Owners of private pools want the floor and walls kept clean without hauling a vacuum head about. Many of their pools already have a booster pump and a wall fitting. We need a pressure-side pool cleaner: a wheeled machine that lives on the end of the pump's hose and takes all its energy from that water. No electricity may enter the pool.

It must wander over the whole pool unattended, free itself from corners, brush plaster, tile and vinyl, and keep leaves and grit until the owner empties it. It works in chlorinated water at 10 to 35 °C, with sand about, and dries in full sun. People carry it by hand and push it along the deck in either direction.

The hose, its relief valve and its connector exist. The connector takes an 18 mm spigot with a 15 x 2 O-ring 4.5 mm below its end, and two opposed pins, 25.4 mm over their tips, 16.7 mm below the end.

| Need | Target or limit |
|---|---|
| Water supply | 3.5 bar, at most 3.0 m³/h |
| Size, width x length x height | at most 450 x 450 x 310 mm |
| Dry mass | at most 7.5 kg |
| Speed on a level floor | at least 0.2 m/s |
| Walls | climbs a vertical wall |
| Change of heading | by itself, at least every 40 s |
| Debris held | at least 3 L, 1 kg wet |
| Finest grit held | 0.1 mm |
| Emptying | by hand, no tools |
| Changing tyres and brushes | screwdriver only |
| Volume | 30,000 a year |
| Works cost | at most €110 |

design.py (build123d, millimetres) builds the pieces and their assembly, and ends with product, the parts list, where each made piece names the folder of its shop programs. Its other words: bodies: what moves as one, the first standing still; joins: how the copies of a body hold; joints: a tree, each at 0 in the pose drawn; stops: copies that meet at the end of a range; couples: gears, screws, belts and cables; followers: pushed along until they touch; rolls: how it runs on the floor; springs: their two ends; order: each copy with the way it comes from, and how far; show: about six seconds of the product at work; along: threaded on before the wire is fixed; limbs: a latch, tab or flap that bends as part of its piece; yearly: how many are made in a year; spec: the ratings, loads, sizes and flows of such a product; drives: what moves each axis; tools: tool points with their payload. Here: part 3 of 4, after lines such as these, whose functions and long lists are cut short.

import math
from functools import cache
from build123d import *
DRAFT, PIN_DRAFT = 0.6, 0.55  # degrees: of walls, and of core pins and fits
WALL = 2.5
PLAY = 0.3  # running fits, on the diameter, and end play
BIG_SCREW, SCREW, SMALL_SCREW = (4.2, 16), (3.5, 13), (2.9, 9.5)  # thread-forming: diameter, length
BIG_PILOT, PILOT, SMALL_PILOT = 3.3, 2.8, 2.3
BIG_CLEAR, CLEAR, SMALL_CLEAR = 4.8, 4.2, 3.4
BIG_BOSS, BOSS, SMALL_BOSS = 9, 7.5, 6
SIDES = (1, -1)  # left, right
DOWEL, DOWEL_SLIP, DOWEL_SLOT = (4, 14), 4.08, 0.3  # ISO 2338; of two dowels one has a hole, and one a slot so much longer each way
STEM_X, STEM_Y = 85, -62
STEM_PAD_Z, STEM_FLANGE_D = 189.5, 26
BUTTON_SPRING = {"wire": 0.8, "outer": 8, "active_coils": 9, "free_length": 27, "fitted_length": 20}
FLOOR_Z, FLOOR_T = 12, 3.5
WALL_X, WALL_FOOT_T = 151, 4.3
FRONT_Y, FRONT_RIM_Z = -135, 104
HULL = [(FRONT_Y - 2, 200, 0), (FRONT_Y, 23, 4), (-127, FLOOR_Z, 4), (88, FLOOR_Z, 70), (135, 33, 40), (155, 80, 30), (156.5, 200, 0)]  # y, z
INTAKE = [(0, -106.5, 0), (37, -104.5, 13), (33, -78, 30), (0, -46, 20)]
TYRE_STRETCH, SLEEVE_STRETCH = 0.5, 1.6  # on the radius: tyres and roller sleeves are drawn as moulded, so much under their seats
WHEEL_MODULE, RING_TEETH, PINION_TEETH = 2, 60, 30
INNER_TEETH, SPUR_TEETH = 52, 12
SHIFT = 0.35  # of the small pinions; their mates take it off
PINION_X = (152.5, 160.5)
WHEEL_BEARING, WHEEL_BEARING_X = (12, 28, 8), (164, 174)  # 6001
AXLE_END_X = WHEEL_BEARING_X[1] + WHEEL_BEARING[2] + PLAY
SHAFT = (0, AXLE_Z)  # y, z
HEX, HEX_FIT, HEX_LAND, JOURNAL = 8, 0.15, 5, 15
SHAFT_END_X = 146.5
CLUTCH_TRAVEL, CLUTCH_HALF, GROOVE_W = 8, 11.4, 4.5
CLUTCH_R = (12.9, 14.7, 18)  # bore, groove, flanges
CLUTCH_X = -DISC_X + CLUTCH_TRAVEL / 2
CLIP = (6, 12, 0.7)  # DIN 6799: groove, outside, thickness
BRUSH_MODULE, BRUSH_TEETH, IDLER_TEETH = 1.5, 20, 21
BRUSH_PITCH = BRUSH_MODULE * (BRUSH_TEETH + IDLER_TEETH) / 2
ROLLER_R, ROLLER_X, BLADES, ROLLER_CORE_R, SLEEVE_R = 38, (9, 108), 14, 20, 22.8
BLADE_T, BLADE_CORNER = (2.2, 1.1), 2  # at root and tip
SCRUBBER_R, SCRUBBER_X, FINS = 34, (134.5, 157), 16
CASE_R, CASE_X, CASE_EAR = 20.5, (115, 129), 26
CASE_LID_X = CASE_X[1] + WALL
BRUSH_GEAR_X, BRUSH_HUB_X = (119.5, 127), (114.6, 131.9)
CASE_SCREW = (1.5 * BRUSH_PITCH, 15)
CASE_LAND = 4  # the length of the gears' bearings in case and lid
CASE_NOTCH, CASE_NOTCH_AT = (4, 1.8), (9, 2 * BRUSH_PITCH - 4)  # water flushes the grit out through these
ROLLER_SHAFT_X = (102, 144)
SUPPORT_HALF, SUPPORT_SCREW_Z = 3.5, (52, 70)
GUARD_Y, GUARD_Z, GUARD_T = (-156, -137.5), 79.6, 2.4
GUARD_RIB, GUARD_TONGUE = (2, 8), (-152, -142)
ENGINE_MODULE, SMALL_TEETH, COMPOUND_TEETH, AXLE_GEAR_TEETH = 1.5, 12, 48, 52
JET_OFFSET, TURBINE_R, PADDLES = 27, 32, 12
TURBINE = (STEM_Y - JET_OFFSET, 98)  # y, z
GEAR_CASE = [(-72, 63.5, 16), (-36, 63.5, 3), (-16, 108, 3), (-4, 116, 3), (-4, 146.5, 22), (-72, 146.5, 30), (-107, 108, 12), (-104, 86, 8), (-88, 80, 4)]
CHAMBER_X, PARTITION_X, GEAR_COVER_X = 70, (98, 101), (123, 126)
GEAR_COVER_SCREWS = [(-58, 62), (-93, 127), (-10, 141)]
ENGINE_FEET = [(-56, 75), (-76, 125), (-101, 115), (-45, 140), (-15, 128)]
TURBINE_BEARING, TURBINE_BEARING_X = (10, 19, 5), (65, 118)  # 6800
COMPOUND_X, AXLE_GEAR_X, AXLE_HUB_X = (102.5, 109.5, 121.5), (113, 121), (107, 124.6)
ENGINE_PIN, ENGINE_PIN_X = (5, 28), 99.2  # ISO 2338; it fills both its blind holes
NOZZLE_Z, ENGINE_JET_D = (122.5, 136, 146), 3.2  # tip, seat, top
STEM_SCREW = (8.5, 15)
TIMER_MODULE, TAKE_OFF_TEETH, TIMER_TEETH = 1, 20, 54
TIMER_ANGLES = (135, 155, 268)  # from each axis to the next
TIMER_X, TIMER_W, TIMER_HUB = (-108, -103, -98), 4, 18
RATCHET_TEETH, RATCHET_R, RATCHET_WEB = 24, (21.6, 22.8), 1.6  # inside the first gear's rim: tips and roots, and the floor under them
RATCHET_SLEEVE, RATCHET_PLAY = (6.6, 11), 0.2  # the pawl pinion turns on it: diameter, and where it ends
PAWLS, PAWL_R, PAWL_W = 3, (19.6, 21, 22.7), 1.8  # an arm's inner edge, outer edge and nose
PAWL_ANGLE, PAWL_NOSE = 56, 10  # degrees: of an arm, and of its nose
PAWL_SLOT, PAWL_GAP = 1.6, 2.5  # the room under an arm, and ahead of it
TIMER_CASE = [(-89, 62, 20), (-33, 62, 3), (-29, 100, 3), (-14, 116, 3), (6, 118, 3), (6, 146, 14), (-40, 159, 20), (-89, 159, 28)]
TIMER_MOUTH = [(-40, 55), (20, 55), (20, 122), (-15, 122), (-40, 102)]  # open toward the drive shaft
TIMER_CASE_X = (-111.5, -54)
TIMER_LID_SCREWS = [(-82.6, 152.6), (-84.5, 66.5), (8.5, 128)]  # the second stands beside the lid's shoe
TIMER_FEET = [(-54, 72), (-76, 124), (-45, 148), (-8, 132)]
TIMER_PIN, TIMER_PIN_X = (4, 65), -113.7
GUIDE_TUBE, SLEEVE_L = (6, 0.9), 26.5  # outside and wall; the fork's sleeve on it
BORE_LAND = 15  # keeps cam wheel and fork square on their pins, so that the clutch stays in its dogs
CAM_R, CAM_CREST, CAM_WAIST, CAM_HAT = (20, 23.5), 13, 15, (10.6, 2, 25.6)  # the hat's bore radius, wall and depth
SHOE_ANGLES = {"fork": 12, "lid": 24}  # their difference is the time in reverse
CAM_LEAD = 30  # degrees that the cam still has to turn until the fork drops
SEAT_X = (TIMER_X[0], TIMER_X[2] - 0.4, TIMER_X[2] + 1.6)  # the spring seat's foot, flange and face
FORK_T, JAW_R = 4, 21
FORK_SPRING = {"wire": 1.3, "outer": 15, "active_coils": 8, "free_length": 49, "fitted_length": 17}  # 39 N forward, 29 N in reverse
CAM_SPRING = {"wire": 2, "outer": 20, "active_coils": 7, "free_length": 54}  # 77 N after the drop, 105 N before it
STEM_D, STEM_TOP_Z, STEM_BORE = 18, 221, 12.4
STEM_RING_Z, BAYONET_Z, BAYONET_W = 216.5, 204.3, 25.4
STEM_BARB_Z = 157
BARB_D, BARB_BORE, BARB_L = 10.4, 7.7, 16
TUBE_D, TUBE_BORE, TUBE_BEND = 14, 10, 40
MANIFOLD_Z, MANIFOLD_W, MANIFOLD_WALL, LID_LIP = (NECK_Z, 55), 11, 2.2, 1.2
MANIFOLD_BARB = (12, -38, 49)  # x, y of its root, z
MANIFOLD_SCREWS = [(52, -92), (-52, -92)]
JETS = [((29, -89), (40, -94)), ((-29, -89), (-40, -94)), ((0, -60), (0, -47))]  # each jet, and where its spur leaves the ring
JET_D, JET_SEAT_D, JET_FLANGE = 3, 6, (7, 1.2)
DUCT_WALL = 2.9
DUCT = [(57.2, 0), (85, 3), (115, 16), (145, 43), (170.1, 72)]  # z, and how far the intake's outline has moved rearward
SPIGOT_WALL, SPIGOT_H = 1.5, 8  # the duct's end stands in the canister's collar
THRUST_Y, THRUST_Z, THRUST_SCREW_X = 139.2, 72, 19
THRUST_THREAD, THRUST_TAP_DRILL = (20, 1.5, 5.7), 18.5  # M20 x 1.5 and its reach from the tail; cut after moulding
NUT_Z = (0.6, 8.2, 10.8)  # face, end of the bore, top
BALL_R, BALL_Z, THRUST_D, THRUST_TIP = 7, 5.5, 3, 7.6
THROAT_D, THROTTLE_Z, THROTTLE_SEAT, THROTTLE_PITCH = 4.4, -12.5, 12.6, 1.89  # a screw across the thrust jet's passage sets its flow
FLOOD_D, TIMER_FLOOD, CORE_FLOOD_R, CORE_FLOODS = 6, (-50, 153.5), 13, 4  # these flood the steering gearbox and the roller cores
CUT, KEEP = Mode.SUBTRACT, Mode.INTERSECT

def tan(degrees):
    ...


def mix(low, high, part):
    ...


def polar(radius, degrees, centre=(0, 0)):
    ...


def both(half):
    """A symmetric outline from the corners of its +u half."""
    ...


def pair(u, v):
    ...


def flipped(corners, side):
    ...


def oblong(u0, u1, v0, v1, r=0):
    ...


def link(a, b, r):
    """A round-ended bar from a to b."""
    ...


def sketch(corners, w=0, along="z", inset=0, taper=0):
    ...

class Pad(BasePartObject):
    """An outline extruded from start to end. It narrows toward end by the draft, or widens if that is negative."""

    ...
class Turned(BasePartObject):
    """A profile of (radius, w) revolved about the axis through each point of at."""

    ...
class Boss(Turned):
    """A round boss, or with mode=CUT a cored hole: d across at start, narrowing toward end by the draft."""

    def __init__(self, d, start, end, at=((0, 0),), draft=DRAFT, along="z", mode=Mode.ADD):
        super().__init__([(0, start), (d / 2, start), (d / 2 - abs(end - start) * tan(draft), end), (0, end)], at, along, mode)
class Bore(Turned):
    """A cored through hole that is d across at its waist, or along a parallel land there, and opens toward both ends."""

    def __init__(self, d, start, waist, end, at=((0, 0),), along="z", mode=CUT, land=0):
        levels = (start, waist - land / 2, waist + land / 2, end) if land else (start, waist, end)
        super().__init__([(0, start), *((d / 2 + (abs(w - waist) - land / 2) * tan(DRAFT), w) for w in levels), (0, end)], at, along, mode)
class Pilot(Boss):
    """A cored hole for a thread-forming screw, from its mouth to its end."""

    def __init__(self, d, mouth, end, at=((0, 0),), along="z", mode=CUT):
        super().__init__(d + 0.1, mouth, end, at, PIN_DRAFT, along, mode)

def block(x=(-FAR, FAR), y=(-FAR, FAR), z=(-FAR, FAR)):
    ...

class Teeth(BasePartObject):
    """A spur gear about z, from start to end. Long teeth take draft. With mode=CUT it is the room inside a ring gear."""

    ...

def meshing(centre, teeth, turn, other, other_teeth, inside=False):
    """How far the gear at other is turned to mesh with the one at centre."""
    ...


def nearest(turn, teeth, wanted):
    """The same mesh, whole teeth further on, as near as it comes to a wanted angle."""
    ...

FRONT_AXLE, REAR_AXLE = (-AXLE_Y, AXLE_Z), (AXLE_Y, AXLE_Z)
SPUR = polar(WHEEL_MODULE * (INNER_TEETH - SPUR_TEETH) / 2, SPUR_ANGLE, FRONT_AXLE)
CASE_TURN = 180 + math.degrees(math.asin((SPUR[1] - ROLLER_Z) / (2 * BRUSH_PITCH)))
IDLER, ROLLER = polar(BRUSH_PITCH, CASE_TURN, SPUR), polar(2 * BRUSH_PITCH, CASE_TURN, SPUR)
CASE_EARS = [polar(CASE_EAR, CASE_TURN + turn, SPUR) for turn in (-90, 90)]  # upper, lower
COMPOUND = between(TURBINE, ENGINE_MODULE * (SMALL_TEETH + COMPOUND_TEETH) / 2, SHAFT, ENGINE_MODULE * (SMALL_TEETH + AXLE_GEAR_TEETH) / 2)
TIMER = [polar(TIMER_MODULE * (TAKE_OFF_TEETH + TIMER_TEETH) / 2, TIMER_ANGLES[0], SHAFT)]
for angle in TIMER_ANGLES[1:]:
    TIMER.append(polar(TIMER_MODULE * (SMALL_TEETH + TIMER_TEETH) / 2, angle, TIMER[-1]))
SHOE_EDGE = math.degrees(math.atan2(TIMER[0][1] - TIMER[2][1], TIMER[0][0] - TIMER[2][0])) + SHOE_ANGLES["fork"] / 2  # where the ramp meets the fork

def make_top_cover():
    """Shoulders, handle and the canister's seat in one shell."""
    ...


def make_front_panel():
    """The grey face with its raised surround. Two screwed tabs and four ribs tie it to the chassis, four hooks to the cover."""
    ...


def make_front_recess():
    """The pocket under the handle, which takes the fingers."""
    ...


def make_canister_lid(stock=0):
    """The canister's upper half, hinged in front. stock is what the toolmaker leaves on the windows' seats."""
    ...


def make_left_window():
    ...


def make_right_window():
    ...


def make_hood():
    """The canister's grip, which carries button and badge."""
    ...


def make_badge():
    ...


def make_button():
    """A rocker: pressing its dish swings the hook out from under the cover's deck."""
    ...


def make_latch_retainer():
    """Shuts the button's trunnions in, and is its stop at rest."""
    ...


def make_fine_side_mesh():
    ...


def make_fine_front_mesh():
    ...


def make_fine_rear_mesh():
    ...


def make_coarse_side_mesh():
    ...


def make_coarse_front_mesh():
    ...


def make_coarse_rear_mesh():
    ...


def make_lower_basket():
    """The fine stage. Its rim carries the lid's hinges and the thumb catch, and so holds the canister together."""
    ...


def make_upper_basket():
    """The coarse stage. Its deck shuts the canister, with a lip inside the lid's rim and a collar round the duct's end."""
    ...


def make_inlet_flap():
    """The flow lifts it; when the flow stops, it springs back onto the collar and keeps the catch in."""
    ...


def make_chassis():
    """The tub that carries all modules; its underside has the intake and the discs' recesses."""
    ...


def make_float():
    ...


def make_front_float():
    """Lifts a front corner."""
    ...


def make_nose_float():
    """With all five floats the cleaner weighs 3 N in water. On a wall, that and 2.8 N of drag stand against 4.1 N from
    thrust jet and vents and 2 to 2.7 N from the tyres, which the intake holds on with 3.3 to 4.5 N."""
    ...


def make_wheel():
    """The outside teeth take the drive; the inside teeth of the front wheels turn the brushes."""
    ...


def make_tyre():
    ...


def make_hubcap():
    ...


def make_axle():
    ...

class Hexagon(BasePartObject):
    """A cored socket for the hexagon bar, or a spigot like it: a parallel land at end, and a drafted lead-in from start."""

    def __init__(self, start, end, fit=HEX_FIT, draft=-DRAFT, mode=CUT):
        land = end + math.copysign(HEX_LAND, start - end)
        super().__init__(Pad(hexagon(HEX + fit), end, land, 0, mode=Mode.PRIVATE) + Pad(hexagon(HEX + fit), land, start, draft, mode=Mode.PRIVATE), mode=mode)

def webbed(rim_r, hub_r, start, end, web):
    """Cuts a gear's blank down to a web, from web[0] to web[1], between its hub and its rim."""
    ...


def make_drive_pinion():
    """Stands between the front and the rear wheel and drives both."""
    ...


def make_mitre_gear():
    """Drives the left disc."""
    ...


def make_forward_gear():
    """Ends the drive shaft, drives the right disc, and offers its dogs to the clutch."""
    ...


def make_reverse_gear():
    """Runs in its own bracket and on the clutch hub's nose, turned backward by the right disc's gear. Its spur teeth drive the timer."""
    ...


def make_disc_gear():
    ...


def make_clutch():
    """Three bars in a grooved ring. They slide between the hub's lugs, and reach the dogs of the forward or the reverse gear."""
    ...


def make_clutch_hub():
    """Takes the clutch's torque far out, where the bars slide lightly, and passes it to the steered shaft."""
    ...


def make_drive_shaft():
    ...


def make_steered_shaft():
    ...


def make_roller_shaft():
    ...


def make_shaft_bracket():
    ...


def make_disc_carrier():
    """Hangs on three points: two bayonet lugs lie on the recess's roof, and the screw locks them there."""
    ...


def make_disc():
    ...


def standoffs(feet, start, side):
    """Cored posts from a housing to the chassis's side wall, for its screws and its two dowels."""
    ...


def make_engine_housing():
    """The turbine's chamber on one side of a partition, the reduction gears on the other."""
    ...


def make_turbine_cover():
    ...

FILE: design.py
def make_engine_base():
    near, far = GEAR_COVER_X
    _, outside, width = TURBINE_BEARING
    seat = TURBINE_BEARING_X[1]
    with BuildPart() as base:
        Pad(GEAR_CASE, near, far, 0, along="x")
        Boss(BOSS + 2, near, far, GEAR_COVER_SCREWS, 0, "x")
        Boss(10, near, far, ENGINE_FEET, 0, "x")
        Boss(outside + 5, near, seat, [TURBINE], along="x")
        Boss(11, near, COMPOUND_X[2] + 0.2, [COMPOUND], along="x")
        Boss(10, far, far + 3.6, [COMPOUND], along="x")
        standoffs(ENGINE_FEET, far, 1)
        Turned([
            (0, seat), (outside / 2 + 0.4, seat), (outside / 2, seat + 0.4), (outside / 2, near + PLAY), (outside / 2 - 1.5, near + PLAY),
            (outside / 2 - 1.5, far), (0, far),
        ], [TURBINE], "x", CUT)
        Boss(ENGINE_PIN[0] + 0.05, COMPOUND_X[2], ENGINE_PIN_X + ENGINE_PIN[1] + 0.15, [COMPOUND], 0, "x", CUT)
        Boss(CLEAR, near - 1, far + 1, GEAR_COVER_SCREWS, 0, "x", CUT)
    return base.part


def make_turbine():
    """Twelve curved paddles on a disc, in one piece with shaft and pinion."""
    bore, _, width = TURBINE_BEARING
    first, last = TURBINE_BEARING_X
    back = PARTITION_X[0] - 1.5
    with BuildPart() as turbine:
        Turned([
            (0, first), (bore / 2 - 0.4, first), (bore / 2, first + 0.4), (bore / 2, first + width), (6.1, first + width), (6.4, back - WALL),
            (TURBINE_R, back - WALL), (TURBINE_R, back), (6.4, back), (6.1, last), (bore / 2, last), (bore / 2, last + width - 0.4),
            (bore / 2 - 0.4, last + width), (0, last + width),
        ])
        with PolarLocations(0, PADDLES):
            Pad([(12, -1.2), (25, -1.2, 12), (TURBINE_R - 1.2, 2.2), (TURBINE_R - 2.2, 4.2), (24.4, 1.2, 10), (12, 1.2)], back - WALL, STEM_X - 10)
        Teeth(ENGINE_MODULE, SMALL_TEETH, back, COMPOUND_X[1] + 0.8, SHIFT, DRAFT)
        Bore(5.6, first, back + 5, last + width)
    return turbine.part


def make_compound_gear():
    start, step, end = COMPOUND_X
    with BuildPart() as gear:
        Teeth(ENGINE_MODULE, COMPOUND_TEETH, start, step, -SHIFT)
        webbed(30.5, 5.5, start, step, (step - 3, step))
        Teeth(ENGINE_MODULE, SMALL_TEETH, step, end, SHIFT, DRAFT)
        Bore(ENGINE_PIN[0] + 0.2, start, step, end)
    return gear.part


def make_axle_gear():
    start, end = AXLE_GEAR_X
    with BuildPart() as gear:
        Teeth(ENGINE_MODULE, AXLE_GEAR_TEETH, start, end, -SHIFT)
        webbed(33.5, 8.6, start, end, (start + 2.5, end - 2.5))
        for root, face in zip(AXLE_GEAR_X, AXLE_HUB_X):
            Boss(17.2, root, face)
        for face in AXLE_HUB_X:
            Hexagon(face, (start + end) / 2)
    return gear.part


def make_engine_nozzle():
    tip, seat, top = NOZZLE_Z
    with BuildPart() as nozzle:
        Turned([
            (ENGINE_JET_D / 2, tip), (3.4, tip), (7, seat - 5), (7.05, seat), (9.6, seat), (9.5, top), (7.8, top), (7.2, top - 1), (7.2, seat + WALL),
            (4.6, seat + WALL), (4.4, seat - 4.5), (ENGINE_JET_D / 2, tip + 1.5),
        ])
    return nozzle.part


# ================================================================ steering gearbox
# The cam wheel floats on its pin, and its spring presses its two ramps against two shoes, the fork's and the lid's.
# As a ramp climbs the lid's shoe, the wheel backs away by as much as the other ramp rises, so the fork stays in forward.
# The fork's narrow shoe drops off first, and the fork's spring snaps the clutch into reverse. 12 degrees later the lid's wide
# shoe drops off, and the cam's spring snaps wheel, fork and clutch back. A spring makes each shift, so dogs that butt just wait.
# The wheel turns once in 55 s: every 27 s, or 7 m, the right side runs backward for 1.8 s, a pivot of 160 degrees less the skid.
# The ramps' drops can't be climbed backward, so the first gear drives through a ratchet, which clicks when the wheels are rolled back.
def tube_x(k):
    """Where the tube on a pin begins, just clear of its gear."""
    return TIMER_X[k] + TIMER_HUB + 0.4


def make_ratchet_gear():
    """The timer's first gear. The steep faces of the saw teeth in its rim drive the pawl pinion."""
    (tips, roots), (sleeve, end) = RATCHET_R, RATCHET_SLEEVE
    saw = [polar(r, 360 * k / RATCHET_TEETH) for k in range(RATCHET_TEETH) for r in (roots, tips)]
    with BuildPart() as gear:
        Teeth(TIMER_MODULE, TIMER_TEETH, 0, TIMER_W, -SHIFT)
        Pad(saw, TIMER_W, RATCHET_WEB, 0, mode=CUT)
        Turned([(0, RATCHET_WEB + PAWL_W), (tips - 0.2, RATCHET_WEB + PAWL_W), (roots + 0.2, TIMER_W), (0, TIMER_W)], mode=CUT)  # leads the pawls in
        Boss(sleeve, RATCHET_WEB, end)
        Bore(TIMER_PIN[0] + 0.2, 0, TIMER_W, end)
    return gear.part

def make_pawl_pinion():
    """Three arms of its plate lie unstressed in the ratchet gear's teeth, and spring inward when that turns backward."""
    (inner, outer, nose), (sleeve, end) = PAWL_R, RATCHET_SLEEVE
    top, floor = RATCHET_WEB + PAWL_W, end + RATCHET_PLAY
    slot = Edge.make_circle(inner - PAWL_SLOT / 2, start_angle=-PAWL_ANGLE, end_angle=0)
    with BuildPart() as pinion:
        with BuildSketch(Plane.XY.offset(RATCHET_WEB)):
            Circle(outer)
            with PolarLocations(0, PAWLS):
                add(sketch([(outer - 0.5, 0), (nose, 0), polar(outer, -PAWL_NOSE)]))
                SlotArc(slot, PAWL_SLOT, mode=CUT)
                add(sketch(oblong(inner - PAWL_GAP, nose, 0, PAWL_GAP)), mode=CUT)
        extrude(amount=PAWL_W)
        Teeth(TIMER_MODULE, SMALL_TEETH, top, floor + 2, SHIFT, 0.75)
        Boss(8, top, TIMER_HUB)
        Boss(sleeve + RATCHET_PLAY, RATCHET_WEB, floor, mode=CUT)
        Boss(sleeve + RATCHET_PLAY + 1, RATCHET_WEB, RATCHET_WEB + 0.6, draft=45, mode=CUT)
        Boss(TIMER_PIN[0] + 0.2, floor, TIMER_HUB, draft=-DRAFT, mode=CUT)
    return pinion.part


def make_timer_gear():
    """Its pinion is long enough for the cam wheel to slide along it."""
    with BuildPart() as gear:
        Teeth(TIMER_MODULE, TIMER_TEETH, 0, TIMER_W, -SHIFT)
        webbed(23, 4.2, 0, TIMER_W, (TIMER_W - 2.2, TIMER_W))
        Teeth(TIMER_MODULE, SMALL_TEETH, TIMER_W, TIMER_HUB - 0.5, SHIFT, 0.75)
        Boss(8, TIMER_W, TIMER_HUB)
        Bore(TIMER_PIN[0] + 0.2, 0, TIMER_W, TIMER_HUB)
    return gear.part


def cam_rise(degrees):
    return CLUTCH_TRAVEL * degrees / 180


def make_cam_wheel():
    """Two helical ramps, each ending in a drop, round a hat that holds the spring."""
    (inner, outer), (bore, wall, depth) = CAM_R, CAM_HAT
    low, top, lean = CAM_CREST - CLUTCH_TRAVEL, depth + WALL, depth * tan(DRAFT)
    hub = SEAT_X[2] - TIMER_X[2] + 1
    with BuildPart(mode=Mode.PRIVATE) as room:  # over one ramp
        with BuildLine():
            Helix(cam_rise(360), cam_rise(185), sum(CAM_R) / 2, (0, 0, low))
        sweep(Pos(0, 0, low) * Rot(DRAFT, 0, 0) * sketch(oblong(inner - 2, outer + 2, 0, CLUTCH_TRAVEL + 2), 0, "y"), is_frenet=True)
    with BuildPart() as cam:
        Turned([(inner - 0.12, TIMER_W), (outer + 0.12, TIMER_W), (outer, CAM_CREST + 1), (inner, CAM_CREST + 1)])
        with PolarLocations(0, 2):
            add(room.part, mode=CUT)
        Teeth(TIMER_MODULE, TIMER_TEETH, 0, TIMER_W, -SHIFT)
        Boss(2 * (bore + wall + lean), TIMER_W, top)
        Turned([(0, 0), (bore + lean, 0), (bore, depth), (0, depth)], mode=CUT)
        Boss(9, depth, hub)
        Bore(TIMER_PIN[0] + 0.15, hub, CAM_WAIST, top, land=BORE_LAND)
    return cam.part


def make_spring_seat():
    """Reaches past the second timer gear to carry the cam's spring, and turns with it."""
    foot, flange, face = SEAT_X
    rim, pilot = CAM_SPRING["outer"] / 2 + 0.2, CAM_SPRING["outer"] / 2 - CAM_SPRING["wire"] - PLAY
    with BuildPart() as seat:
        Turned([
            (0, foot), (4.2, foot), (4.3, flange), (rim, flange), (rim - 0.05, face), (pilot, face), (pilot - 0.2, face + 2), (pilot - 1.6, face + 2),
            (pilot - 1.8, face), (0, face),
        ])
        Bore(TIMER_PIN[0] + 0.2, foot, flange, face)
    return seat.part


def shoe(owner, turn, root):
    """A post from x = root whose sole lies flat on the cam's ramp."""
    angle, middle = SHOE_ANGLES[owner], SHOE_EDGE + turn - SHOE_ANGLES[owner] / 2
    sole = TIMER_X[2] + CAM_CREST + cam_rise(SHOE_ANGLES["lid"] - angle / 2) + 0.04
    slope = math.degrees(math.atan(CLUTCH_TRAVEL / (math.pi * sum(CAM_R) / 2)))
    plan = [polar(r, middle + hand * angle / 2, TIMER[2]) for hand in SIDES for r in (CAM_R[0], CAM_R[1] + 0.3)[::hand]]
    with BuildPart() as post:
        Pad(plan, sole - 1, root, -DRAFT, along="x")
        add(across(TIMER[2], middle, x=sole) * Rot(slope, 0, 0) * block(z=(-10, 0)), mode=CUT)
    return post.part


FORK_SPRING_X = TIMER_CASE_X[1] - FORK_SPRING["fitted_length"]


def make_shift_fork():
    """Slides on the guide tube, and the spacer tube keeps it from turning."""
    near, far = CLUTCH_X - FORK_T / 2, CLUTCH_X + FORK_T / 2
    end = TIMER_CASE_X[1] - 0.6
    way, bore = TIMER_ANGLES[0] + 180, GUIDE_TUBE[0] + 0.2
    half = [(polar(2, way, SHAFT), JAW_R, 2), (polar(-13, way, SHAFT), JAW_R, 12), (TIMER[0], 8.5, 2)]
    jaws = [(*polar(reach, way + hand * 90, centre), r) for hand in SIDES for centre, reach, r in half[::hand]]
    heel = polar(sum(CAM_R) / 2, SHOE_EDGE - SHOE_ANGLES["fork"] / 2, TIMER[2])
    with BuildPart() as fork:
        for face in (near, far):
            Pad(jaws, CLUTCH_X, face, along="x")
            Boss(18, CLUTCH_X, face, TIMER[:1], along="x")
            Pad(link(TIMER[0], TIMER[1], 6.5), CLUTCH_X, face, along="x")
            Pad(link(TIMER[0], heel, 5.5), CLUTCH_X, face, along="x")
            Pad(link(SHAFT, polar(15, way, SHAFT), CLUTCH_R[1] + PLAY), CLUTCH_X, face, -DRAFT, along="x", mode=CUT)
            Pad(link(*(polar(hand * 0.4, TIMER_ANGLES[1], TIMER[1]) for hand in SIDES), bore / 2), CLUTCH_X, face, -DRAFT, along="x", mode=CUT)
        Pad(link(TIMER[0], polar(-CLUTCH_R[2] - 2.5, way, SHAFT), 1.3), near, near - 6, along="x")
        Turned([(0, end - SLEEVE_L), (5.3, end - SLEEVE_L), (5.4, CLUTCH_X), (5.2, end), (0, end)], TIMER[:1], "x")
        Bore(bore, end - SLEEVE_L, CLUTCH_X, end, TIMER[:1], "x", land=BORE_LAND)
        add(shoe("fork", 0, near + 1))
    return fork.part


def make_steering_case():
    back, rim = TIMER_CASE_X
    floor = back + WALL
    with BuildPart() as case:
        Pad(TIMER_CASE, back, rim, -DRAFT, along="x")
        Boss(BOSS, rim, rim - 14, TIMER_LID_SCREWS, along="x")
        Pad(TIMER_CASE, floor, rim, -DRAFT, 2.3, "x", CUT)
        Pad(TIMER_MOUTH, floor, rim + 1, -3, 1.5, "x", CUT)
        Boss(8.5, back, TIMER_PIN_X - 2.4, TIMER, along="x")
        for pin, x in zip(TIMER, (TIMER_X[0] - 0.2, TIMER_X[1] - 0.2, SEAT_X[0])):
            Boss(8.5, back + 1, x, [pin], along="x")
            Boss(TIMER_PIN[0] + 0.03, TIMER_PIN_X - 0.2, x, [pin], -PIN_DRAFT, "x", CUT)
        standoffs(TIMER_FEET, back, -1)
        Pilot(PILOT, rim, rim - 14, TIMER_LID_SCREWS, "x")
    return case.part


def make_steering_lid():
    rim = TIMER_CASE_X[1]
    end, crest = TIMER_PIN_X + TIMER_PIN[1] + 0.2, rim + WALL + 8
    heel = polar(sum(CAM_R) / 2, SHOE_EDGE + 180 - SHOE_ANGLES["lid"] / 2, TIMER[2])
    with BuildPart() as lid:
        Pad(TIMER_CASE, rim, rim + WALL, 0, -0.6, "x")
        Boss(BOSS + 2, rim, rim + WALL, TIMER_LID_SCREWS, 0, "x")
        Boss(8.5, rim + 1, end + 2, TIMER, along="x")
        add(shoe("lid", 180, rim + 1))
        for far in (TIMER[1], heel):  # ribs take the springs' push to the screws
            Pad(link(TIMER[0], far, 1.15), rim + 1, crest, along="x")
        for pin, screw in zip((TIMER[1], heel, TIMER[0], heel), TIMER_LID_SCREWS + TIMER_LID_SCREWS[:1]):
            part = 1 - 5.5 / math.dist(pin, screw)
            Pad(link(pin, [mix(a, b, part) for a, b in zip(pin, screw)], 1.15), rim + 1, crest, along="x")
        Boss(TIMER_PIN[0] + 0.05, rim - 1, end, TIMER, 0, "x", CUT)
        Boss(CLEAR, rim - 1, rim + 3, TIMER_LID_SCREWS, 0, "x", CUT)
        Boss(FLOOD_D, rim - 1, rim + 3, [TIMER_FLOOD], 0, "x", CUT)
    return lid.part


def make_timer_pin():
    with BuildPart() as pin:
        Boss(TIMER_PIN[0], 0, TIMER_PIN[1], draft=0)
    return pin.part


def make_pin_tube(k):
    outside, wall = GUIDE_TUBE
    with BuildPart() as tube:
        Turned(oblong(outside / 2 - wall, outside / 2, 0, TIMER_CASE_X[1] - tube_x(k)))
    return tube.part


def make_guide_tube():
    return make_pin_tube(0)


def make_spacer_tube():
    return make_pin_tube(1)


def make_spring(sizes):
    with BuildPart() as spring:
        Turned(oblong(sizes["outer"] / 2 - sizes["wire"], sizes["outer"] / 2, 0, sizes["fitted_length"]))
    return spring.part


def make_fork_spring():
    return make_spring(FORK_SPRING)


def make_cam_spring():
    return make_spring(CAM_SPRING)


def make_button_spring():
    return make_spring(BUTTON_SPRING)


# ================================================================ brushes; local x runs from the spur pinion to the roller
BRUSH_AXES = [(k * BRUSH_PITCH, 0) for k in range(3)]
CASE_PLAN = link(BRUSH_AXES[0], BRUSH_AXES[2], CASE_R)
CASE_SCREWS = [(CASE_SCREW[0], hand * CASE_SCREW[1]) for hand in SIDES]
EARS = [(0, hand * CASE_EAR) for hand in SIDES]


def case_notches():
    (width, depth), rim = CASE_NOTCH, CASE_X[1]
    return [
        Pad(oblong(x - width / 2, x + width / 2, hand * CASE_R - 3, hand * CASE_R + 3), rim + 1, rim - depth, 3, mode=Mode.PRIVATE)
        for x in CASE_NOTCH_AT for hand in SIDES
    ]


def make_brush_case():
    back, rim = CASE_X
    floor = back + WALL
    with BuildPart() as case:
        Pad(CASE_PLAN, rim, back)
        Pad(link(*EARS, 6), rim - WALL, rim, 0)
        Pad(CASE_PLAN, rim, floor, inset=2.3, mode=CUT)
        Boss(SMALL_BOSS + 0.4, back + 1, rim, CASE_SCREWS)
        for x, y in CASE_SCREWS:
            Pad(oblong(x - 2.6, x + 2.6, y, y * 1.28), back + 1, rim)
        Boss(9, back + 1, BRUSH_GEAR_X[0] - 0.2, BRUSH_AXES[1:2])
        Boss(JOURNAL + 5, back + 1, back + CASE_LAND, BRUSH_AXES[::2])
        Bore(JOURNAL + PLAY, back - 1, floor, floor + 2, BRUSH_AXES[::2])
        add(case_notches(), mode=CUT)
        Boss(4.05, rim, back + 1.1, BRUSH_AXES[1:2], 0, mode=CUT)
        Pilot(SMALL_PILOT, rim, floor, CASE_SCREWS)
        Boss(BIG_CLEAR, rim - 3, rim + 1, EARS, 0, mode=CUT)
    return case.part


BUSHING_X = (BRUSH_HUB_X[1] + 0.4, WALL_X - 1, PINION_X[0] - PLAY)  # end, flange, face


def make_brush_lid():
    rim = CASE_X[1]
    with BuildPart() as lid:
        Pad(CASE_PLAN, rim, CASE_LID_X, 0)
        Pad(link(*EARS, 6), rim, CASE_LID_X, 0)
        Turned([(15.6, rim + 1), (18, rim + 1), (17.7, BUSHING_X[1]), (15.9, BUSHING_X[1])])  # shroud
        Boss(21, rim + 1, BUSHING_X[1])
        Boss(9, rim + 1, BRUSH_GEAR_X[1] + 0.2, BRUSH_AXES[1:2])
        for axis, turn in zip(BRUSH_AXES[::2], (180, 0)):  # lips that locate it in the case
            Pad([
                polar(r, turn + a, axis)
                for r, angles in ((CASE_R - 2.4, range(-60, 61, 15)), (CASE_R - 3.8, range(60, -61, -15))) for a in angles
            ], rim + 1, rim - 1.2, 0)
        Boss(JOURNAL + 5, rim + 1, CASE_LID_X - CASE_LAND, BRUSH_AXES[::2])
        Bore(JOURNAL + PLAY, rim - 2, rim, CASE_LID_X + 1, BRUSH_AXES[::2])
        Boss(16.3, BUSHING_X[1], CASE_LID_X, draft=PIN_DRAFT, mode=CUT)
        Boss(4.05, rim - 3, CASE_LID_X - 1.1, BRUSH_AXES[1:2], 0, mode=CUT)
        Boss(SMALL_CLEAR, rim - 1, CASE_LID_X + 1, CASE_SCREWS, 0, mode=CUT)
        Boss(BIG_CLEAR, rim - 1, CASE_LID_X + 1, EARS, 0, mode=CUT)
    return lid.part


def make_brush_gear():
    start, end = BRUSH_GEAR_X
    with BuildPart() as gear:
        Teeth(BRUSH_MODULE, BRUSH_TEETH, start, end)
        Boss(17.5, CASE_X[0] + CASE_LAND + 0.15, CASE_LID_X - CASE_LAND - 0.15, draft=0)
        webbed(11, 8.75, start, end, (start + 2.5, end - 2.5))
        Boss(JOURNAL, *BRUSH_HUB_X, draft=0)
        for face in BRUSH_HUB_X:
            Hexagon(face, (start + end) / 2)
    return gear.part


def make_idler():
    start, end = BRUSH_GEAR_X
    with BuildPart() as gear:
        Teeth(BRUSH_MODULE, IDLER_TEETH, start, end)
        webbed(11.4, 4.6, start, end, (start + 2.6, end - 2.6))
        Bore(4.2, start, (start + end) / 2, end)
    return gear.part


def make_spur_pinion():
    start, end = PINION_X
    shoulder = BRUSH_HUB_X[1] + 0.2
    with BuildPart() as pinion:
        Teeth(WHEEL_MODULE, SPUR_TEETH, start, end, SHIFT)
        Boss(12.2, start, shoulder, draft=PIN_DRAFT)
        Hexagon(shoulder - 12, shoulder, 0, DRAFT, Mode.ADD)
        Turned([
            (0, end), (7, end), (6.8, start + 3), (3.4, start + 3), (3.1, shoulder + 3), (1.6, shoulder + 1), (1.4, shoulder - 12),
            (0, shoulder - 12),
        ], mode=CUT)
    return pinion.part


def make_bushing():
    end, flange, face = BUSHING_X
    with BuildPart() as bushing:
        Boss(16.2, flange, end, draft=PIN_DRAFT)
        Boss(20, flange, face, draft=0)
        Boss(12.2 + PLAY, face, end, draft=PIN_DRAFT, mode=CUT)
    return bushing.part


def core_r(x):
    return ROLLER_CORE_R - (x - ROLLER_X[0]) * tan(PIN_DRAFT)


def core_keys(r, grow=0):
    with PolarLocations(0, 2, 90):
        Pad(oblong(r - 1.6, r + 1 + grow, -2.4 - grow, 2.4 + grow), ROLLER_X[0] - 0.1, ROLLER_X[0] + 30 + grow, PIN_DRAFT, mode=CUT if grow else Mode.ADD)


def make_roller_core():
    start, end = SUPPORT_HALF + 2, BRUSH_HUB_X[0]
    socket = ROLLER_SHAFT_X[0] - 0.1
    inner = lambda x: core_r(x) - 2.3
    section = [
        (inner(start), start), (ROLLER_CORE_R + 1.2, start), (ROLLER_CORE_R + 1.2, ROLLER_X[0]), (core_r(ROLLER_X[0]), ROLLER_X[0]),
        (core_r(end), end - 1, 1), (9, end - 1), (9, end), (0, end), (0, socket - 3), (7.2, socket - 3), (7.4, end - 3.4), (inner(end), end - 3.4),
    ]
    with BuildPart() as core:
        Turned(section)
        core_keys(ROLLER_CORE_R)
        Hexagon(end, socket)
        Boss(4.5, socket - 4, socket + 1, draft=0, mode=CUT)
        with PolarLocations(CORE_FLOOD_R, CORE_FLOODS):
            Boss(FLOOD_D, end - 4, end, draft=0, mode=CUT)
    return core.part


def make_roller_blades():
    start, end = ROLLER_X
    root, tip = (t / 2 for t in BLADE_T)
    with BuildPart() as roller:
        with BuildSketch(Plane.XY.offset(start)):
            Circle(SLEEVE_R)
            with PolarLocations(0, BLADES):
                add(sketch([(SLEEVE_R - 1, -root), (ROLLER_R, -tip, 0.45), (ROLLER_R, tip, 0.45), (SLEEVE_R - 1, root)]))
        extrude(amount=end - start)
        Turned([(0, start), (ROLLER_R + 0.1, start, BLADE_CORNER), (ROLLER_R + 0.1, end, BLADE_CORNER), (0, end)], mode=KEEP)
        Boss(2 * (core_r(start) - SLEEVE_STRETCH), start, end, draft=PIN_DRAFT, mode=CUT)
        core_keys(ROLLER_CORE_R - SLEEVE_STRETCH, 0.05)
    return roller.part


def make_scrubber():
    start, end = SCRUBBER_X
    socket = ROLLER_SHAFT_X[1] + 0.1
    body = [
        (0, BRUSH_HUB_X[1]), (8, BRUSH_HUB_X[1]), (8.3, socket + 3), (14, socket + 3), (17.5, socket - 2), (18, start), (20.5, start), (20.6, 138),
        (24, 138), (23.7, 145.5, 1), (19.5, 145.6), (13, end - 3, 3), (0, end - 3),
    ]
    with BuildPart() as scrubber:
        with BuildPart(mode=Mode.PRIVATE) as dome:
            Turned([(19, start), (SCRUBBER_R, start, 1.5), (SCRUBBER_R - 0.2, end, 19), (9, end), (9, end - 4), (19, 145)])
        for k in range(FINS):
            half = 2.4 if k % (FINS // 2) == 0 else 1.1
            with Locations(Rot(0, 0, 360 * k / FINS)):
                Pad(oblong(5, 40, -half, half), start, end + 1)
        add(dome.part, mode=KEEP)
        Turned(body)
        Hexagon(BRUSH_HUB_X[1], socket)
        Boss(10.5, end, socket + 3, mode=CUT)
        Boss(4.5, socket - 1, end, draft=0, mode=CUT)
    return scrubber.part


def make_centre_support():
    """Its two stubs carry the inner ends of the roller halves, and its eye those of the guards."""
    y, z = ROLLER
    frame = [
        (y - CASE_R, z - CASE_R, 20), (-146, z - CASE_R, 8), (-131, FLOOR_Z - 1.6, 5), (-117, FLOOR_Z - 1.6, 0), (-117, GUARD_Z, 0),
        (-168, GUARD_Z - 3, 18), (y - CASE_R, z + 16, 22),
    ]
    stub, collar = core_r(ROLLER_X[0]) - 2.3 - PLAY / 2, SUPPORT_HALF + 1.7
    front, rear = GUARD_TONGUE
    with BuildPart() as support:
        for side in SIDES:
            Pad(frame, 0, side * SUPPORT_HALF, 6, along="x")
            with BuildPart(mode=CUT):
                Pad(frame, side * SUPPORT_HALF, side * 1.25, 2, 2.8, "x")
                Pad(HULL, side * SUPPORT_HALF, 0, -2, -WALL, "x", CUT)
            Pad(oblong(front - 3, rear + 3, GUARD_Z - 4, GUARD_Z + GUARD_T + 3.2, 1.5), 0, side * SUPPORT_HALF, 1, along="x")
            Pad(oblong(front, rear, GUARD_Z, GUARD_Z + GUARD_T), 0, side * SUPPORT_HALF, -1, -0.15, "x", CUT)
            Turned([
                (0, 0), (18.8, 0), (18.7, side * collar), (stub, side * collar), (stub - 0.12, side * 14.5), (stub - 0.7, side * 15), (0, side * 15),
            ], [ROLLER], "x")
            Boss(2 * stub - 3.6, side * 15, side * 1.25, [ROLLER], along="x", mode=CUT)
        Boss(2 * SUPPORT_HALF - 0.2, FRONT_Y + 1, FRONT_Y - 13.5, [(0, height) for height in SUPPORT_SCREW_Z], 0, "y")
        Pad(HULL, -10, 10, 0, along="x", mode=CUT)
        add(support_pilots(), mode=CUT)
    return support.part


def support_pilots():
    return Pilot(PILOT, FRONT_Y + 1, FRONT_Y - 11.5, [(0, z) for z in SUPPORT_SCREW_Z], "y", Mode.PRIVATE)


def guard_hole(side):
    return Boss(BIG_CLEAR, side * (CASE_LID_X - 0.2), side * (CASE_LID_X + WALL + 0.2), CASE_EARS[:1], 0, "x", Mode.PRIVATE)


def make_guard(side):
    """A channel between the gearbox's upper screw and the centre support's eye."""
    y, z = CASE_EARS[0]
    (front, rear), (rib, rise) = GUARD_Y, GUARD_RIB
    top, inner, middle, outer = GUARD_Z + GUARD_T, SUPPORT_HALF + 0.5, CASE_LID_X + WALL / 2, CASE_LID_X + WALL
    with BuildPart() as guard:
        Pad(oblong(inner, outer, front, rear, 1), GUARD_Z, top, 0)
        Pad(oblong(ROLLER_X[1] + 2, CASE_LID_X, front, front + 2), top - 1, GUARD_Z - 7.5, 1)  # lip over the gearbox
        Pad(oblong(0.3, inner + 1, *GUARD_TONGUE, 1), GUARD_Z, top, 0)
        for edge in (front, rear - rib):
            Pad(oblong(inner + 1, outer - 1, edge, edge + rib), top, top + rise)
        with BuildPart():
            Pad([(-150, GUARD_Z), (y + 5.5, GUARD_Z), (y + 5.3, z + 5.6, 4), (y - 9, z + 5.6, 2), (-150, top)], CASE_LID_X, outer, 0, along="x")
            Pad([
                (middle + x, height) for x, height in both([(WALL / 2, GUARD_Z), (WALL / 2 - 0.04, z - 2), (WALL / 2 - 0.04, z + 1), (WALL / 2 - 0.15, z + 6)])
            ], -160, -120, 0, along="y", mode=KEEP)
        add(guard_hole(1), mode=CUT)
        if side < 0:
            mirror(about=Plane.YZ, mode=Mode.REPLACE)
    return guard.part


def make_left_guard():
    return make_guard(1)


def make_right_guard():
    return make_guard(-1)


# ================================================================ water parts
def barb(root, way):
    """The outline of a hose barb that stands on w = root."""
    return [
        (0, root - way * 1.5), (BARB_D / 2, root - way * 1.5), (BARB_D / 2, root + way * (BARB_L - 5)), (BARB_D / 2 + 0.5, root + way * (BARB_L - 5)),
        (BARB_D / 2 - 0.4, root + way * BARB_L), (0, root + way * BARB_L),
    ]


STEM_BARB_Y = STEM_D / 2


def stem_bores():
    top = NOZZLE_Z[2]
    return [
        Boss(STEM_BORE, STEM_TOP_Z, top + 5, mode=Mode.PRIVATE), Boss(8, top - 8, top + 5, mode=Mode.PRIVATE),
        Boss(BARB_BORE + 0.3, STEM_BARB_Y + BARB_L, 4, [(0, STEM_BARB_Z)], 0.5, "y", Mode.PRIVATE),
    ]


def make_feed_stem():
    """Takes the hose's bayonet connector, and divides the water between the engine and the jets."""
    r, foot, flange = STEM_D / 2, NOZZLE_Z[2], STEM_FLANGE_D / 2
    section = [
        (0, foot - 7), (6.5, foot - 7), (7.05, foot - 6.3), (7.05, foot - 5), (5.6, foot - 5), (5.6, foot - 2.3), (7.05, foot - 2.3),
        (7.05, foot + 1), (r - 0.4, foot + 1),
        (r, STEM_PAD_Z - 3.4), (flange, STEM_PAD_Z - 3.2), (flange, STEM_PAD_Z - 1.8), (r + 1.5, STEM_PAD_Z - 1.7), (r + 1.5, STEM_PAD_Z - 0.5),
          # the collar that the cover steadies
        (flange, STEM_PAD_Z - 0.4), (flange, STEM_PAD_Z + 0.8), (flange - 2, STEM_PAD_Z + 2.8), (r + 0.6, STEM_PAD_Z + 2.9), (r + 0.6, 199.4), (r, 199.5),
        (r, STEM_RING_Z - 1.35), (7.5, STEM_RING_Z - 1.35), (7.5, STEM_RING_Z + 1.35), (r, STEM_RING_Z + 1.35), (r, STEM_TOP_Z - 0.6),
        (r - 0.6, STEM_TOP_Z), (0, STEM_TOP_Z),
    ]
    x, y = STEM_SCREW
    with BuildPart() as stem:
        for side in SIDES:  # the flange on the engine
            Pad(oblong(-y - 5.5, y + 5.5, foot, foot + 3.3), 0, side * (x + 4.2), along="x")
            Pad(link((side * x, side * y), (side * 30, side * y), CLEAR / 2), foot - 1, foot + 5, 0, mode=CUT)
        Turned(section)
        for side in SIDES:
            Pad(oblong(-2.2, 2.2, BAYONET_Z - 2.3, BAYONET_Z + 2.3, 1), side * (r - 1), side * BAYONET_W / 2, 1, along="x")
        Turned(barb(STEM_BARB_Y, 1), [(0, STEM_BARB_Z)], "y")
        add(stem_bores(), mode=CUT)
    return stem.part


def jet_ring(inset, start, end, draft):
    """The ring round the intake with its three spurs and the lobe for the barbs; the throat is left open."""
    x, y, _ = MANIFOLD_BARB
    with BuildPart() as ring:
        Pad(both(INTAKE), start, end, draft, inset - MANIFOLD_W)
        Pad(oblong(-x - 8, x + 8, y - 20, y, 3), start, end, draft, inset)
        Pad(both(INTAKE), start, end, -draft, -inset, mode=CUT)
        for jet, root in JETS:
            Pad(link(jet, root, 5.9), start, end, draft, inset)
    return ring.part


def manifold_bores():
    x, y, z = MANIFOLD_BARB
    return Boss(BARB_BORE + 0.3, y + BARB_L, y - 3, pair(x, z), 0.5, "y", Mode.PRIVATE)


def make_manifold():
    """A ring channel round the intake."""
    low, high = MANIFOLD_Z
    x, y, z = MANIFOLD_BARB
    with BuildPart() as manifold:
        add(jet_ring(0, high, low, -DRAFT))
        for screw in MANIFOLD_SCREWS:
            Pad(flipped(oblong(43, abs(screw[0]) + 4.8, screw[1] - 4.8, screw[1] + 4.8, 3), math.copysign(1, screw[0])), low, low + WALL)
        Turned(barb(y, 1), pair(x, z), "y")
        add(jet_ring(MANIFOLD_WALL, high, low + MANIFOLD_WALL, DRAFT), mode=CUT)
        posts = [Vector(jet) + (Vector(jet) - Vector(root)).normalized() * JET_FLANGE[0] / 2 for jet, root in JETS]
        Boss(2.4, low + 1, high - JET_FLANGE[1] - 0.15, [tuple(post) for post in posts])
        add(manifold_bores(), mode=CUT)
        Boss(CLEAR, low - 1, low + 3, MANIFOLD_SCREWS, 0, mode=CUT)
    return manifold.part


def duct_span(side):
    """The room between the drafted ends of a duct's half."""
    return Pad(oblong(-150, 50, DUCT[0][0], DUCT[-1][0]), 0, side * 60, along="x", mode=Mode.PRIVATE)


def make_manifold_lid():
    seat = MANIFOLD_Z[1]
    with BuildPart() as lid:
        add(jet_ring(0, seat, DUCT[0][0] + 1, 0))
        add([duct_span(side) for side in SIDES], mode=CUT)
        add(jet_ring(MANIFOLD_WALL + 0.1, seat, seat - LID_LIP, 0))
        Boss(JET_FLANGE[0] + 2.5, seat - 2, seat, [jet for jet, _ in JETS], 0, mode=CUT)
        Boss(JET_SEAT_D, seat - 2, seat + 4, [jet for jet, _ in JETS], 0, mode=CUT)
    return lid.part


def make_venturi_jet():
    """Pushed up through the manifold's lid: the water holds its flange on, and a post of the manifold shuts it in."""
    shank, flange, under = (JET_SEAT_D + 0.09) / 2, JET_FLANGE[0] / 2, -JET_FLANGE[1]
    with BuildPart() as jet:
        Turned([(2.3, under), (flange, under), (flange, 0), (shank, 0), (shank, 2.6), (2.75, 3.2), (2.5, 10), (JET_D / 2, 10), (JET_D / 2, 8)])
    return jet.part


def duct_half(shift, wall, joint=0):
    """Half of the duct's outline, so far outside its bore."""
    corners = [
        (joint, INTAKE[0][1] - 0.1 - wall), (INTAKE[1][0] + wall * 1.15, INTAKE[1][1] - wall, INTAKE[1][2] + wall),
        (INTAKE[2][0] + wall, INTAKE[2][1] + wall * 0.45, 22 + wall), (13 + wall * 0.45, -57 + wall, 18 + wall), (joint, -53.5 + wall),
    ]
    return [(c[0], c[1] + shift, *c[2:]) for c in corners]


def duct_section(side, z, shift, wall):
    return sketch(flipped(duct_half(shift, wall, 0 if wall else -1), side), z)


def duct_spigot(side, wall):
    z, shift = DUCT[-1]
    return Solid.extrude(duct_section(side, z - 0.8, shift, wall), (0, 0, SPIGOT_H))


def duct_body(side, wall):
    rows = [(DUCT[0][0] - 6, 0), *DUCT[1:-1], (DUCT[-1][0] + 5, DUCT[-1][1] + 5.1)]
    with BuildPart() as body:
        loft([duct_section(side, z, shift, wall) for z, shift in rows])
    return body.part


def make_duct(side):
    with BuildPart() as duct:
        add(duct_body(side, DUCT_WALL))
        add(duct_body(side, 0), mode=CUT)
        add(duct_span(side), mode=KEEP)
        with BuildPart():
            add(duct_spigot(side, SPIGOT_WALL))
            add(duct_spigot(side, 0), mode=CUT)
            Pad(oblong(-150, 50, DUCT[0][0], DUCT[-1][0] + SPIGOT_H - 1), 0, side * 60, along="x", mode=KEEP)
    return duct.part


def make_left_duct():
    return make_duct(1)


def make_right_duct():
    return make_duct(-1)


THRUST_FLANGE_Z = -FLOOR_T - 0.1
THRUST_BARB_Z = THROTTLE_Z - BIG_BOSS / 2


def throttle_pilot():
    return Pilot(BIG_PILOT, -THROTTLE_SEAT - 0.5, THROAT_D, [(0, THROTTLE_Z)], "y", Mode.PRIVATE)


def make_thrust_socket():
    d, _, length = THRUST_THREAD
    inside, nose, tip = THRUST_FLANGE_Z, THRUST_TAP_DRILL / 2 - 0.25, THRUST_BARB_Z - BARB_L
    throat, bore = THROAT_D / 2, BARB_BORE / 2
    passage = [
        (0, BALL_Z), (6, BALL_Z), (5.8, inside - 1), (throat + 0.04, THROTTLE_Z + 3), (throat, THROTTLE_Z), (throat + 0.04, THROTTLE_Z - 3),
        (bore - 0.1, THRUST_BARB_Z - 2), (bore + 0.05, tip), (0, tip),
    ]
    with BuildPart() as socket:
        Pad(oblong(-THRUST_SCREW_X - 5, THRUST_SCREW_X + 5, -5, 5, 3), inside, inside - WALL)
        Turned([
            (0, THRUST_BARB_Z), (6.3, THRUST_BARB_Z), (6.5, THROTTLE_Z + 3), (8, inside - WALL - 0.1), (11.9, inside - WALL), (12, inside),
            (d / 2 + 0.1, inside), (d / 2, 0), (d / 2, length - 1), (nose, length), (nose, length + 0.5), (0, length + 0.5),
        ])
        Turned(barb(THRUST_BARB_Z, -1))
        Boss(BIG_BOSS - 0.3, 0, -THROTTLE_SEAT, [(0, THROTTLE_Z)], along="y")
        Boss(BOSS, inside - 1, inside - 11, pair(THRUST_SCREW_X, 0))
        with Locations((0, 0, BALL_Z)):
            Sphere(BALL_R, mode=CUT)
        Boss(2 * BALL_R + 0.1, BALL_Z - 0.6, length + 1, draft=-5, mode=CUT)
        Turned(passage, mode=CUT)
        Pilot(PILOT, inside, inside - 11, pair(THRUST_SCREW_X, 0))
        add(throttle_pilot(), mode=CUT)
    return socket.part


def make_thrust_jet():
    """A ball with a nozzle, aimed by hand and locked by the square nut."""
    with BuildPart() as jet:
        Sphere(BALL_R)
        Boss(6.6, 0, THRUST_TIP, draft=1)
        Turned([(0, -BALL_R), (4.4, -BALL_R), (4.2, 0), (THRUST_D / 2, 5), (THRUST_D / 2, 10), (0, 10)], mode=CUT)
    return jet.part


def nut_blank():
    face, floor, top = NUT_Z
    with BuildPart() as nut:
        Pad(oblong(-12, 12, -12, 12, 6), face, top, 1)
        Boss(THRUST_TAP_DRILL + 0.15, face, floor, draft=PIN_DRAFT, mode=CUT)
        with Locations((0, 0, BALL_Z)):
            Sphere(BALL_R, mode=CUT)
        Boss(10.4, floor, top + 0.2, draft=-10, mode=CUT)
    return nut.part


def make_square_nut():
    d, _, length = THRUST_THREAD
    with BuildPart() as nut:
        add(nut_blank())
        Boss(d, 0, length, draft=0, mode=CUT)
    return nut.part


BARBS = [  # root of each barb, and the way it points along y
    ((STEM_X, STEM_Y + STEM_BARB_Y, STEM_BARB_Z), 1),
    (MANIFOLD_BARB, 1),
    ((-MANIFOLD_BARB[0], *MANIFOLD_BARB[1:]), 1),
    ((0, THRUST_Y + THRUST_BARB_Z, THRUST_Z), -1),
]


def on_barb(k, along):
    (x, y, z), way = BARBS[k]
    return (x, y + way * along, z)


def make_tube(*corners):
    with BuildPart() as tube:
        with BuildLine():
            FilletPolyline(*corners, radius=TUBE_BEND)
        with BuildSketch(Plane(corners[0], z_dir=(0, 1, 0))):
            Circle(TUBE_D / 2)
            Circle(TUBE_BORE / 2, mode=CUT)
        sweep()
    return tube.part


def make_feed_tube():
    return make_tube(on_barb(0, 1), on_barb(0, 39), (30, 40, 100), on_barb(1, 66), on_barb(1, 1))


def make_tail_tube():
    return make_tube(on_barb(2, 1), on_barb(2, 38), on_barb(3, 45), on_barb(3, 1))


# ================================================================ bought parts
def make_tapping_screw(d, length):
    with BuildPart() as screw:
        Turned([
            (0, -length), (0.1 * d, -length), (d / 2, 0.8 * d - length), (d / 2, 0), (0.95 * d, 0), (0.95 * d, 0.48 * d), (0.62 * d, 0.83 * d),
            (0, 0.83 * d),
        ])
    return screw.part


def make_machine_screw():
    with BuildPart() as screw:  # ISO 7045 M4 x 12
        Turned([(0, -12), (2, -12), (2, 0), (4, 0), (4, 1.8), (2.6, 3.1), (0, 3.1)])
    return screw.part


def make_ring(inside, outside, width):
    with BuildPart() as ring:
        Turned(oblong(inside / 2, outside / 2, 0, width))
    return ring.part


def race(bore, outside):
    return bore + 0.32 * (outside - bore)


def make_inner_ring(bore, outside, width):
    with BuildPart() as ring:
        Turned(oblong(bore / 2, race(bore, outside) / 2, 0, width))
    return ring.part


def make_outer_ring(bore, outside, width):
    inner, land = race(bore, outside) / 2 + 0.05, outside / 2 - 1.9
    with BuildPart() as ring:
        Turned([(inner, 0.3), (land, 0.3), (land, 0), (outside / 2, 0), (outside / 2, width), (land, width), (land, width - 0.3), (inner, width - 0.3)])
    return ring.part


def make_dowel(d, length):
    with BuildPart() as dowel:  # ISO 2338
        Turned([(0, 0), (0.4 * d, 0), (d / 2, 0.1 * d), (d / 2, length - 0.1 * d), (0.4 * d, length), (0, length)])
    return dowel.part


def make_e_clip():
    groove, outside, thick = CLIP
    with BuildPart() as clip:  # DIN 6799
        Turned(oblong(groove / 2, outside / 2, 0, thick))
        Pad([(0, -0.42 * groove), (outside, -0.42 * groove), (outside, 0.42 * groove), (0, 0.42 * groove)], -1, 2, 0, mode=CUT)
    return clip.part


def make_o_ring(bore, cord):
    with BuildPart() as ring:
        Torus((bore + cord) / 2, cord / 2)
    return ring.part


def make_hose_clamp():
    with BuildPart() as clamp:
        Pad(oblong(TUBE_D / 2 - 1, TUBE_D / 2 + 2.6, -2, 2, 0.6), -3.5, 3.5, 0)
        Boss(TUBE_D + 0.8, -3.5, 3.5, draft=0)
        Boss(TUBE_D - 0.4, -4, 4, draft=0, mode=CUT)
    return clamp.part

# ================================================================ places
X, Y, Z = Vector(1, 0, 0), Vector(0, 1, 0), Vector(0, 0, 1)


def across(axis, turn=0, side=1, x=0):
    """Lays a piece's z on a transverse axis, pointing to one side, with its x at the angle turn from +y toward +z."""
    return Plane((x, *axis), x_dir=(0, *polar(1, turn)), z_dir=(side, 0, 0)).location


def facing(point, way):
    """Sets a screw's head or a dowel's end on point, looking along way."""
    return Plane(point, z_dir=way).location


# Each gear stands in mesh with the one before it.
WHEEL_TURN = 3.5 * 360 / RING_TEETH
SPUR_TURN = meshing(FRONT_AXLE, INNER_TEETH, WHEEL_TURN, SPUR, SPUR_TEETH, inside=True)
IDLER_TURN = meshing(SPUR, BRUSH_TEETH, SPUR_TURN, IDLER, IDLER_TEETH)
ROLLER_TURN = nearest(meshing(IDLER, IDLER_TEETH, IDLER_TURN, ROLLER, BRUSH_TEETH), BRUSH_TEETH, 188)
COMPOUND_TURN = meshing(SHAFT, AXLE_GEAR_TEETH, 0, COMPOUND, SMALL_TEETH)
TURBINE_TURN = meshing(COMPOUND, COMPOUND_TEETH, COMPOUND_TURN, TURBINE, SMALL_TEETH)
TIMER_TURNS = [meshing(SHAFT, TAKE_OFF_TEETH, 0, TIMER[0], TIMER_TEETH)]
for driver, driven in zip(TIMER, TIMER[1:]):
    TIMER_TURNS.append(nearest(meshing(driver, SMALL_TEETH, TIMER_TURNS[-1], driven, TIMER_TEETH), TIMER_TEETH, SHOE_EDGE - SHOE_ANGLES["fork"] + CAM_LEAD))
CAM_X = TIMER_X[2] + cam_rise(TIMER_TURNS[2] - SHOE_EDGE + SHOE_ANGLES["lid"])
CAM_SPRING["fitted_length"] = round(CAM_X + CAM_HAT[2] - SEAT_X[2], 2)

WHEELS = [(side, axle) for side in SIDES for axle in (FRONT_AXLE, REAR_AXLE)]
WHEEL_PLACES = [across(axle, WHEEL_TURN, side) for side, axle in WHEELS]
WHEEL_BEARINGS = [across(axle, 0, side, side * x) for side, axle in WHEELS for x in WHEEL_BEARING_X]
WHEEL_ENDS = [across(axle, 0, side, side * AXLE_END_X) for side, axle in WHEELS]
TURBINE_BEARINGS = [across(TURBINE, x=x) for x in TURBINE_BEARING_X]
ROLLERS = [across(ROLLER, ROLLER_TURN, side) for side in SIDES]
CASES = [across(SPUR, CASE_TURN, side) for side in SIDES]
PINION_SEATS = [across(SHAFT, 0, side, side * (SHAFT_END_X + 3)) for side in SIDES]
CORE_SEATS = [across(ROLLER, 0, -side, side * (ROLLER_SHAFT_X[0] - 3.1)) for side in SIDES]
SCRUBBER_SEATS = [across(ROLLER, 0, side, side * (ROLLER_SHAFT_X[1] + 3.1)) for side in SIDES]
SHAFT_SEATS = PINION_SEATS + CORE_SEATS + SCRUBBER_SEATS
THRUST = Plane((0, THRUST_Y, THRUST_Z), x_dir=X, z_dir=Y).location
STEM = Pos(STEM_X, STEM_Y, 0)
WASHER, WHEEL_WASHER = (4.3, 9, 0.8), (4.4, 16, 1.2)

if __name__ == "__main__":
    chassis, top_cover, front_panel, front_recess = make_chassis(), make_top_cover(), make_front_panel(), make_front_recess()
    foam, front_foam, nose_foam = make_float(), make_front_float(), make_nose_float()
    canister_lid, left_window, right_window, hood, badge = make_canister_lid(), make_left_window(), make_right_window(), make_hood(), make_badge()
    button, latch_retainer, button_spring = make_button(), make_latch_retainer(), make_button_spring()
    lower_basket, upper_basket, inlet_flap = make_lower_basket(), make_upper_basket(), make_inlet_flap()
    fine_side_mesh, fine_front_mesh, fine_rear_mesh = make_fine_side_mesh(), make_fine_front_mesh(), make_fine_rear_mesh()
    coarse_side_mesh, coarse_front_mesh, coarse_rear_mesh = make_coarse_side_mesh(), make_coarse_front_mesh(), make_coarse_rear_mesh()
    wheel, tyre, hubcap, axle = make_wheel(), make_tyre(), make_hubcap(), make_axle()
    drive_shaft, steered_shaft, shaft_bracket, drive_pinion = make_drive_shaft(), make_steered_shaft(), make_shaft_bracket(), make_drive_pinion()
    mitre_gear, forward_gear, reverse_gear, clutch, clutch_hub = make_mitre_gear(), make_forward_gear(), make_reverse_gear(), make_clutch(), make_clutch_hub()
    disc, disc_gear, disc_carrier = make_disc(), make_disc_gear(), make_disc_carrier()
    engine_housing, turbine_cover, engine_base, engine_nozzle = make_engine_housing(), make_turbine_cover(), make_engine_base(), make_engine_nozzle()
    turbine, compound_gear, axle_gear = make_turbine(), make_compound_gear(), make_axle_gear()
    steering_case, steering_lid, timer_gear, cam_wheel = make_steering_case(), make_steering_lid(), make_timer_gear(), make_cam_wheel()
    shift_fork, guide_tube, spacer_tube, fork_spring = make_shift_fork(), make_guide_tube(), make_spacer_tube(), make_fork_spring()
    ratchet_gear, pawl_pinion, spring_seat, cam_spring = make_ratchet_gear(), make_pawl_pinion(), make_spring_seat(), make_cam_spring()
    brush_case, brush_lid, brush_gear, idler, spur_pinion, bushing = make_brush_case(), make_brush_lid(), make_brush_gear(), make_idler(), make_spur_pinion(), make_bushing()
    roller_shaft, roller_core, roller_blades, scrubber = make_roller_shaft(), make_roller_core(), make_roller_blades(), make_scrubber()
    centre_support, left_guard, right_guard = make_centre_support(), make_left_guard(), make_right_guard()
    feed_stem, manifold, manifold_lid, venturi_jet = make_feed_stem(), make_manifold(), make_manifold_lid(), make_venturi_jet()
    left_duct, right_duct, feed_tube, tail_tube = make_left_duct(), make_right_duct(), make_feed_tube(), make_tail_tube()
    thrust_socket, thrust_jet, square_nut = make_thrust_socket(), make_thrust_jet(), make_square_nut()
    big_screw, screw, small_screw = make_tapping_screw(*BIG_SCREW), make_tapping_screw(*SCREW), make_tapping_screw(*SMALL_SCREW)
    machine_screw, washer, wheel_washer = make_machine_screw(), make_ring(*WASHER), make_ring(*WHEEL_WASHER)
    wheel_inner, wheel_outer = make_inner_ring(*WHEEL_BEARING), make_outer_ring(*WHEEL_BEARING)
    turbine_inner, turbine_outer = make_inner_ring(*TURBINE_BEARING), make_outer_ring(*TURBINE_BEARING)
    engine_pin, timer_pin, dowel = make_dowel(*ENGINE_PIN), make_timer_pin(), make_dowel(*DOWEL)
    e_clip, spigot_ring, stem_ring, hose_clamp = make_e_clip(), make_o_ring(11, 2), make_o_ring(15, 2), make_hose_clamp()

    assembly = Compound(children=[
        Location() * chassis,  # Chassis-1
        Location() * top_cover,  # Top cover-1
        Location() * front_panel,  # Front panel-1
        Location() * front_recess,  # Front recess-1
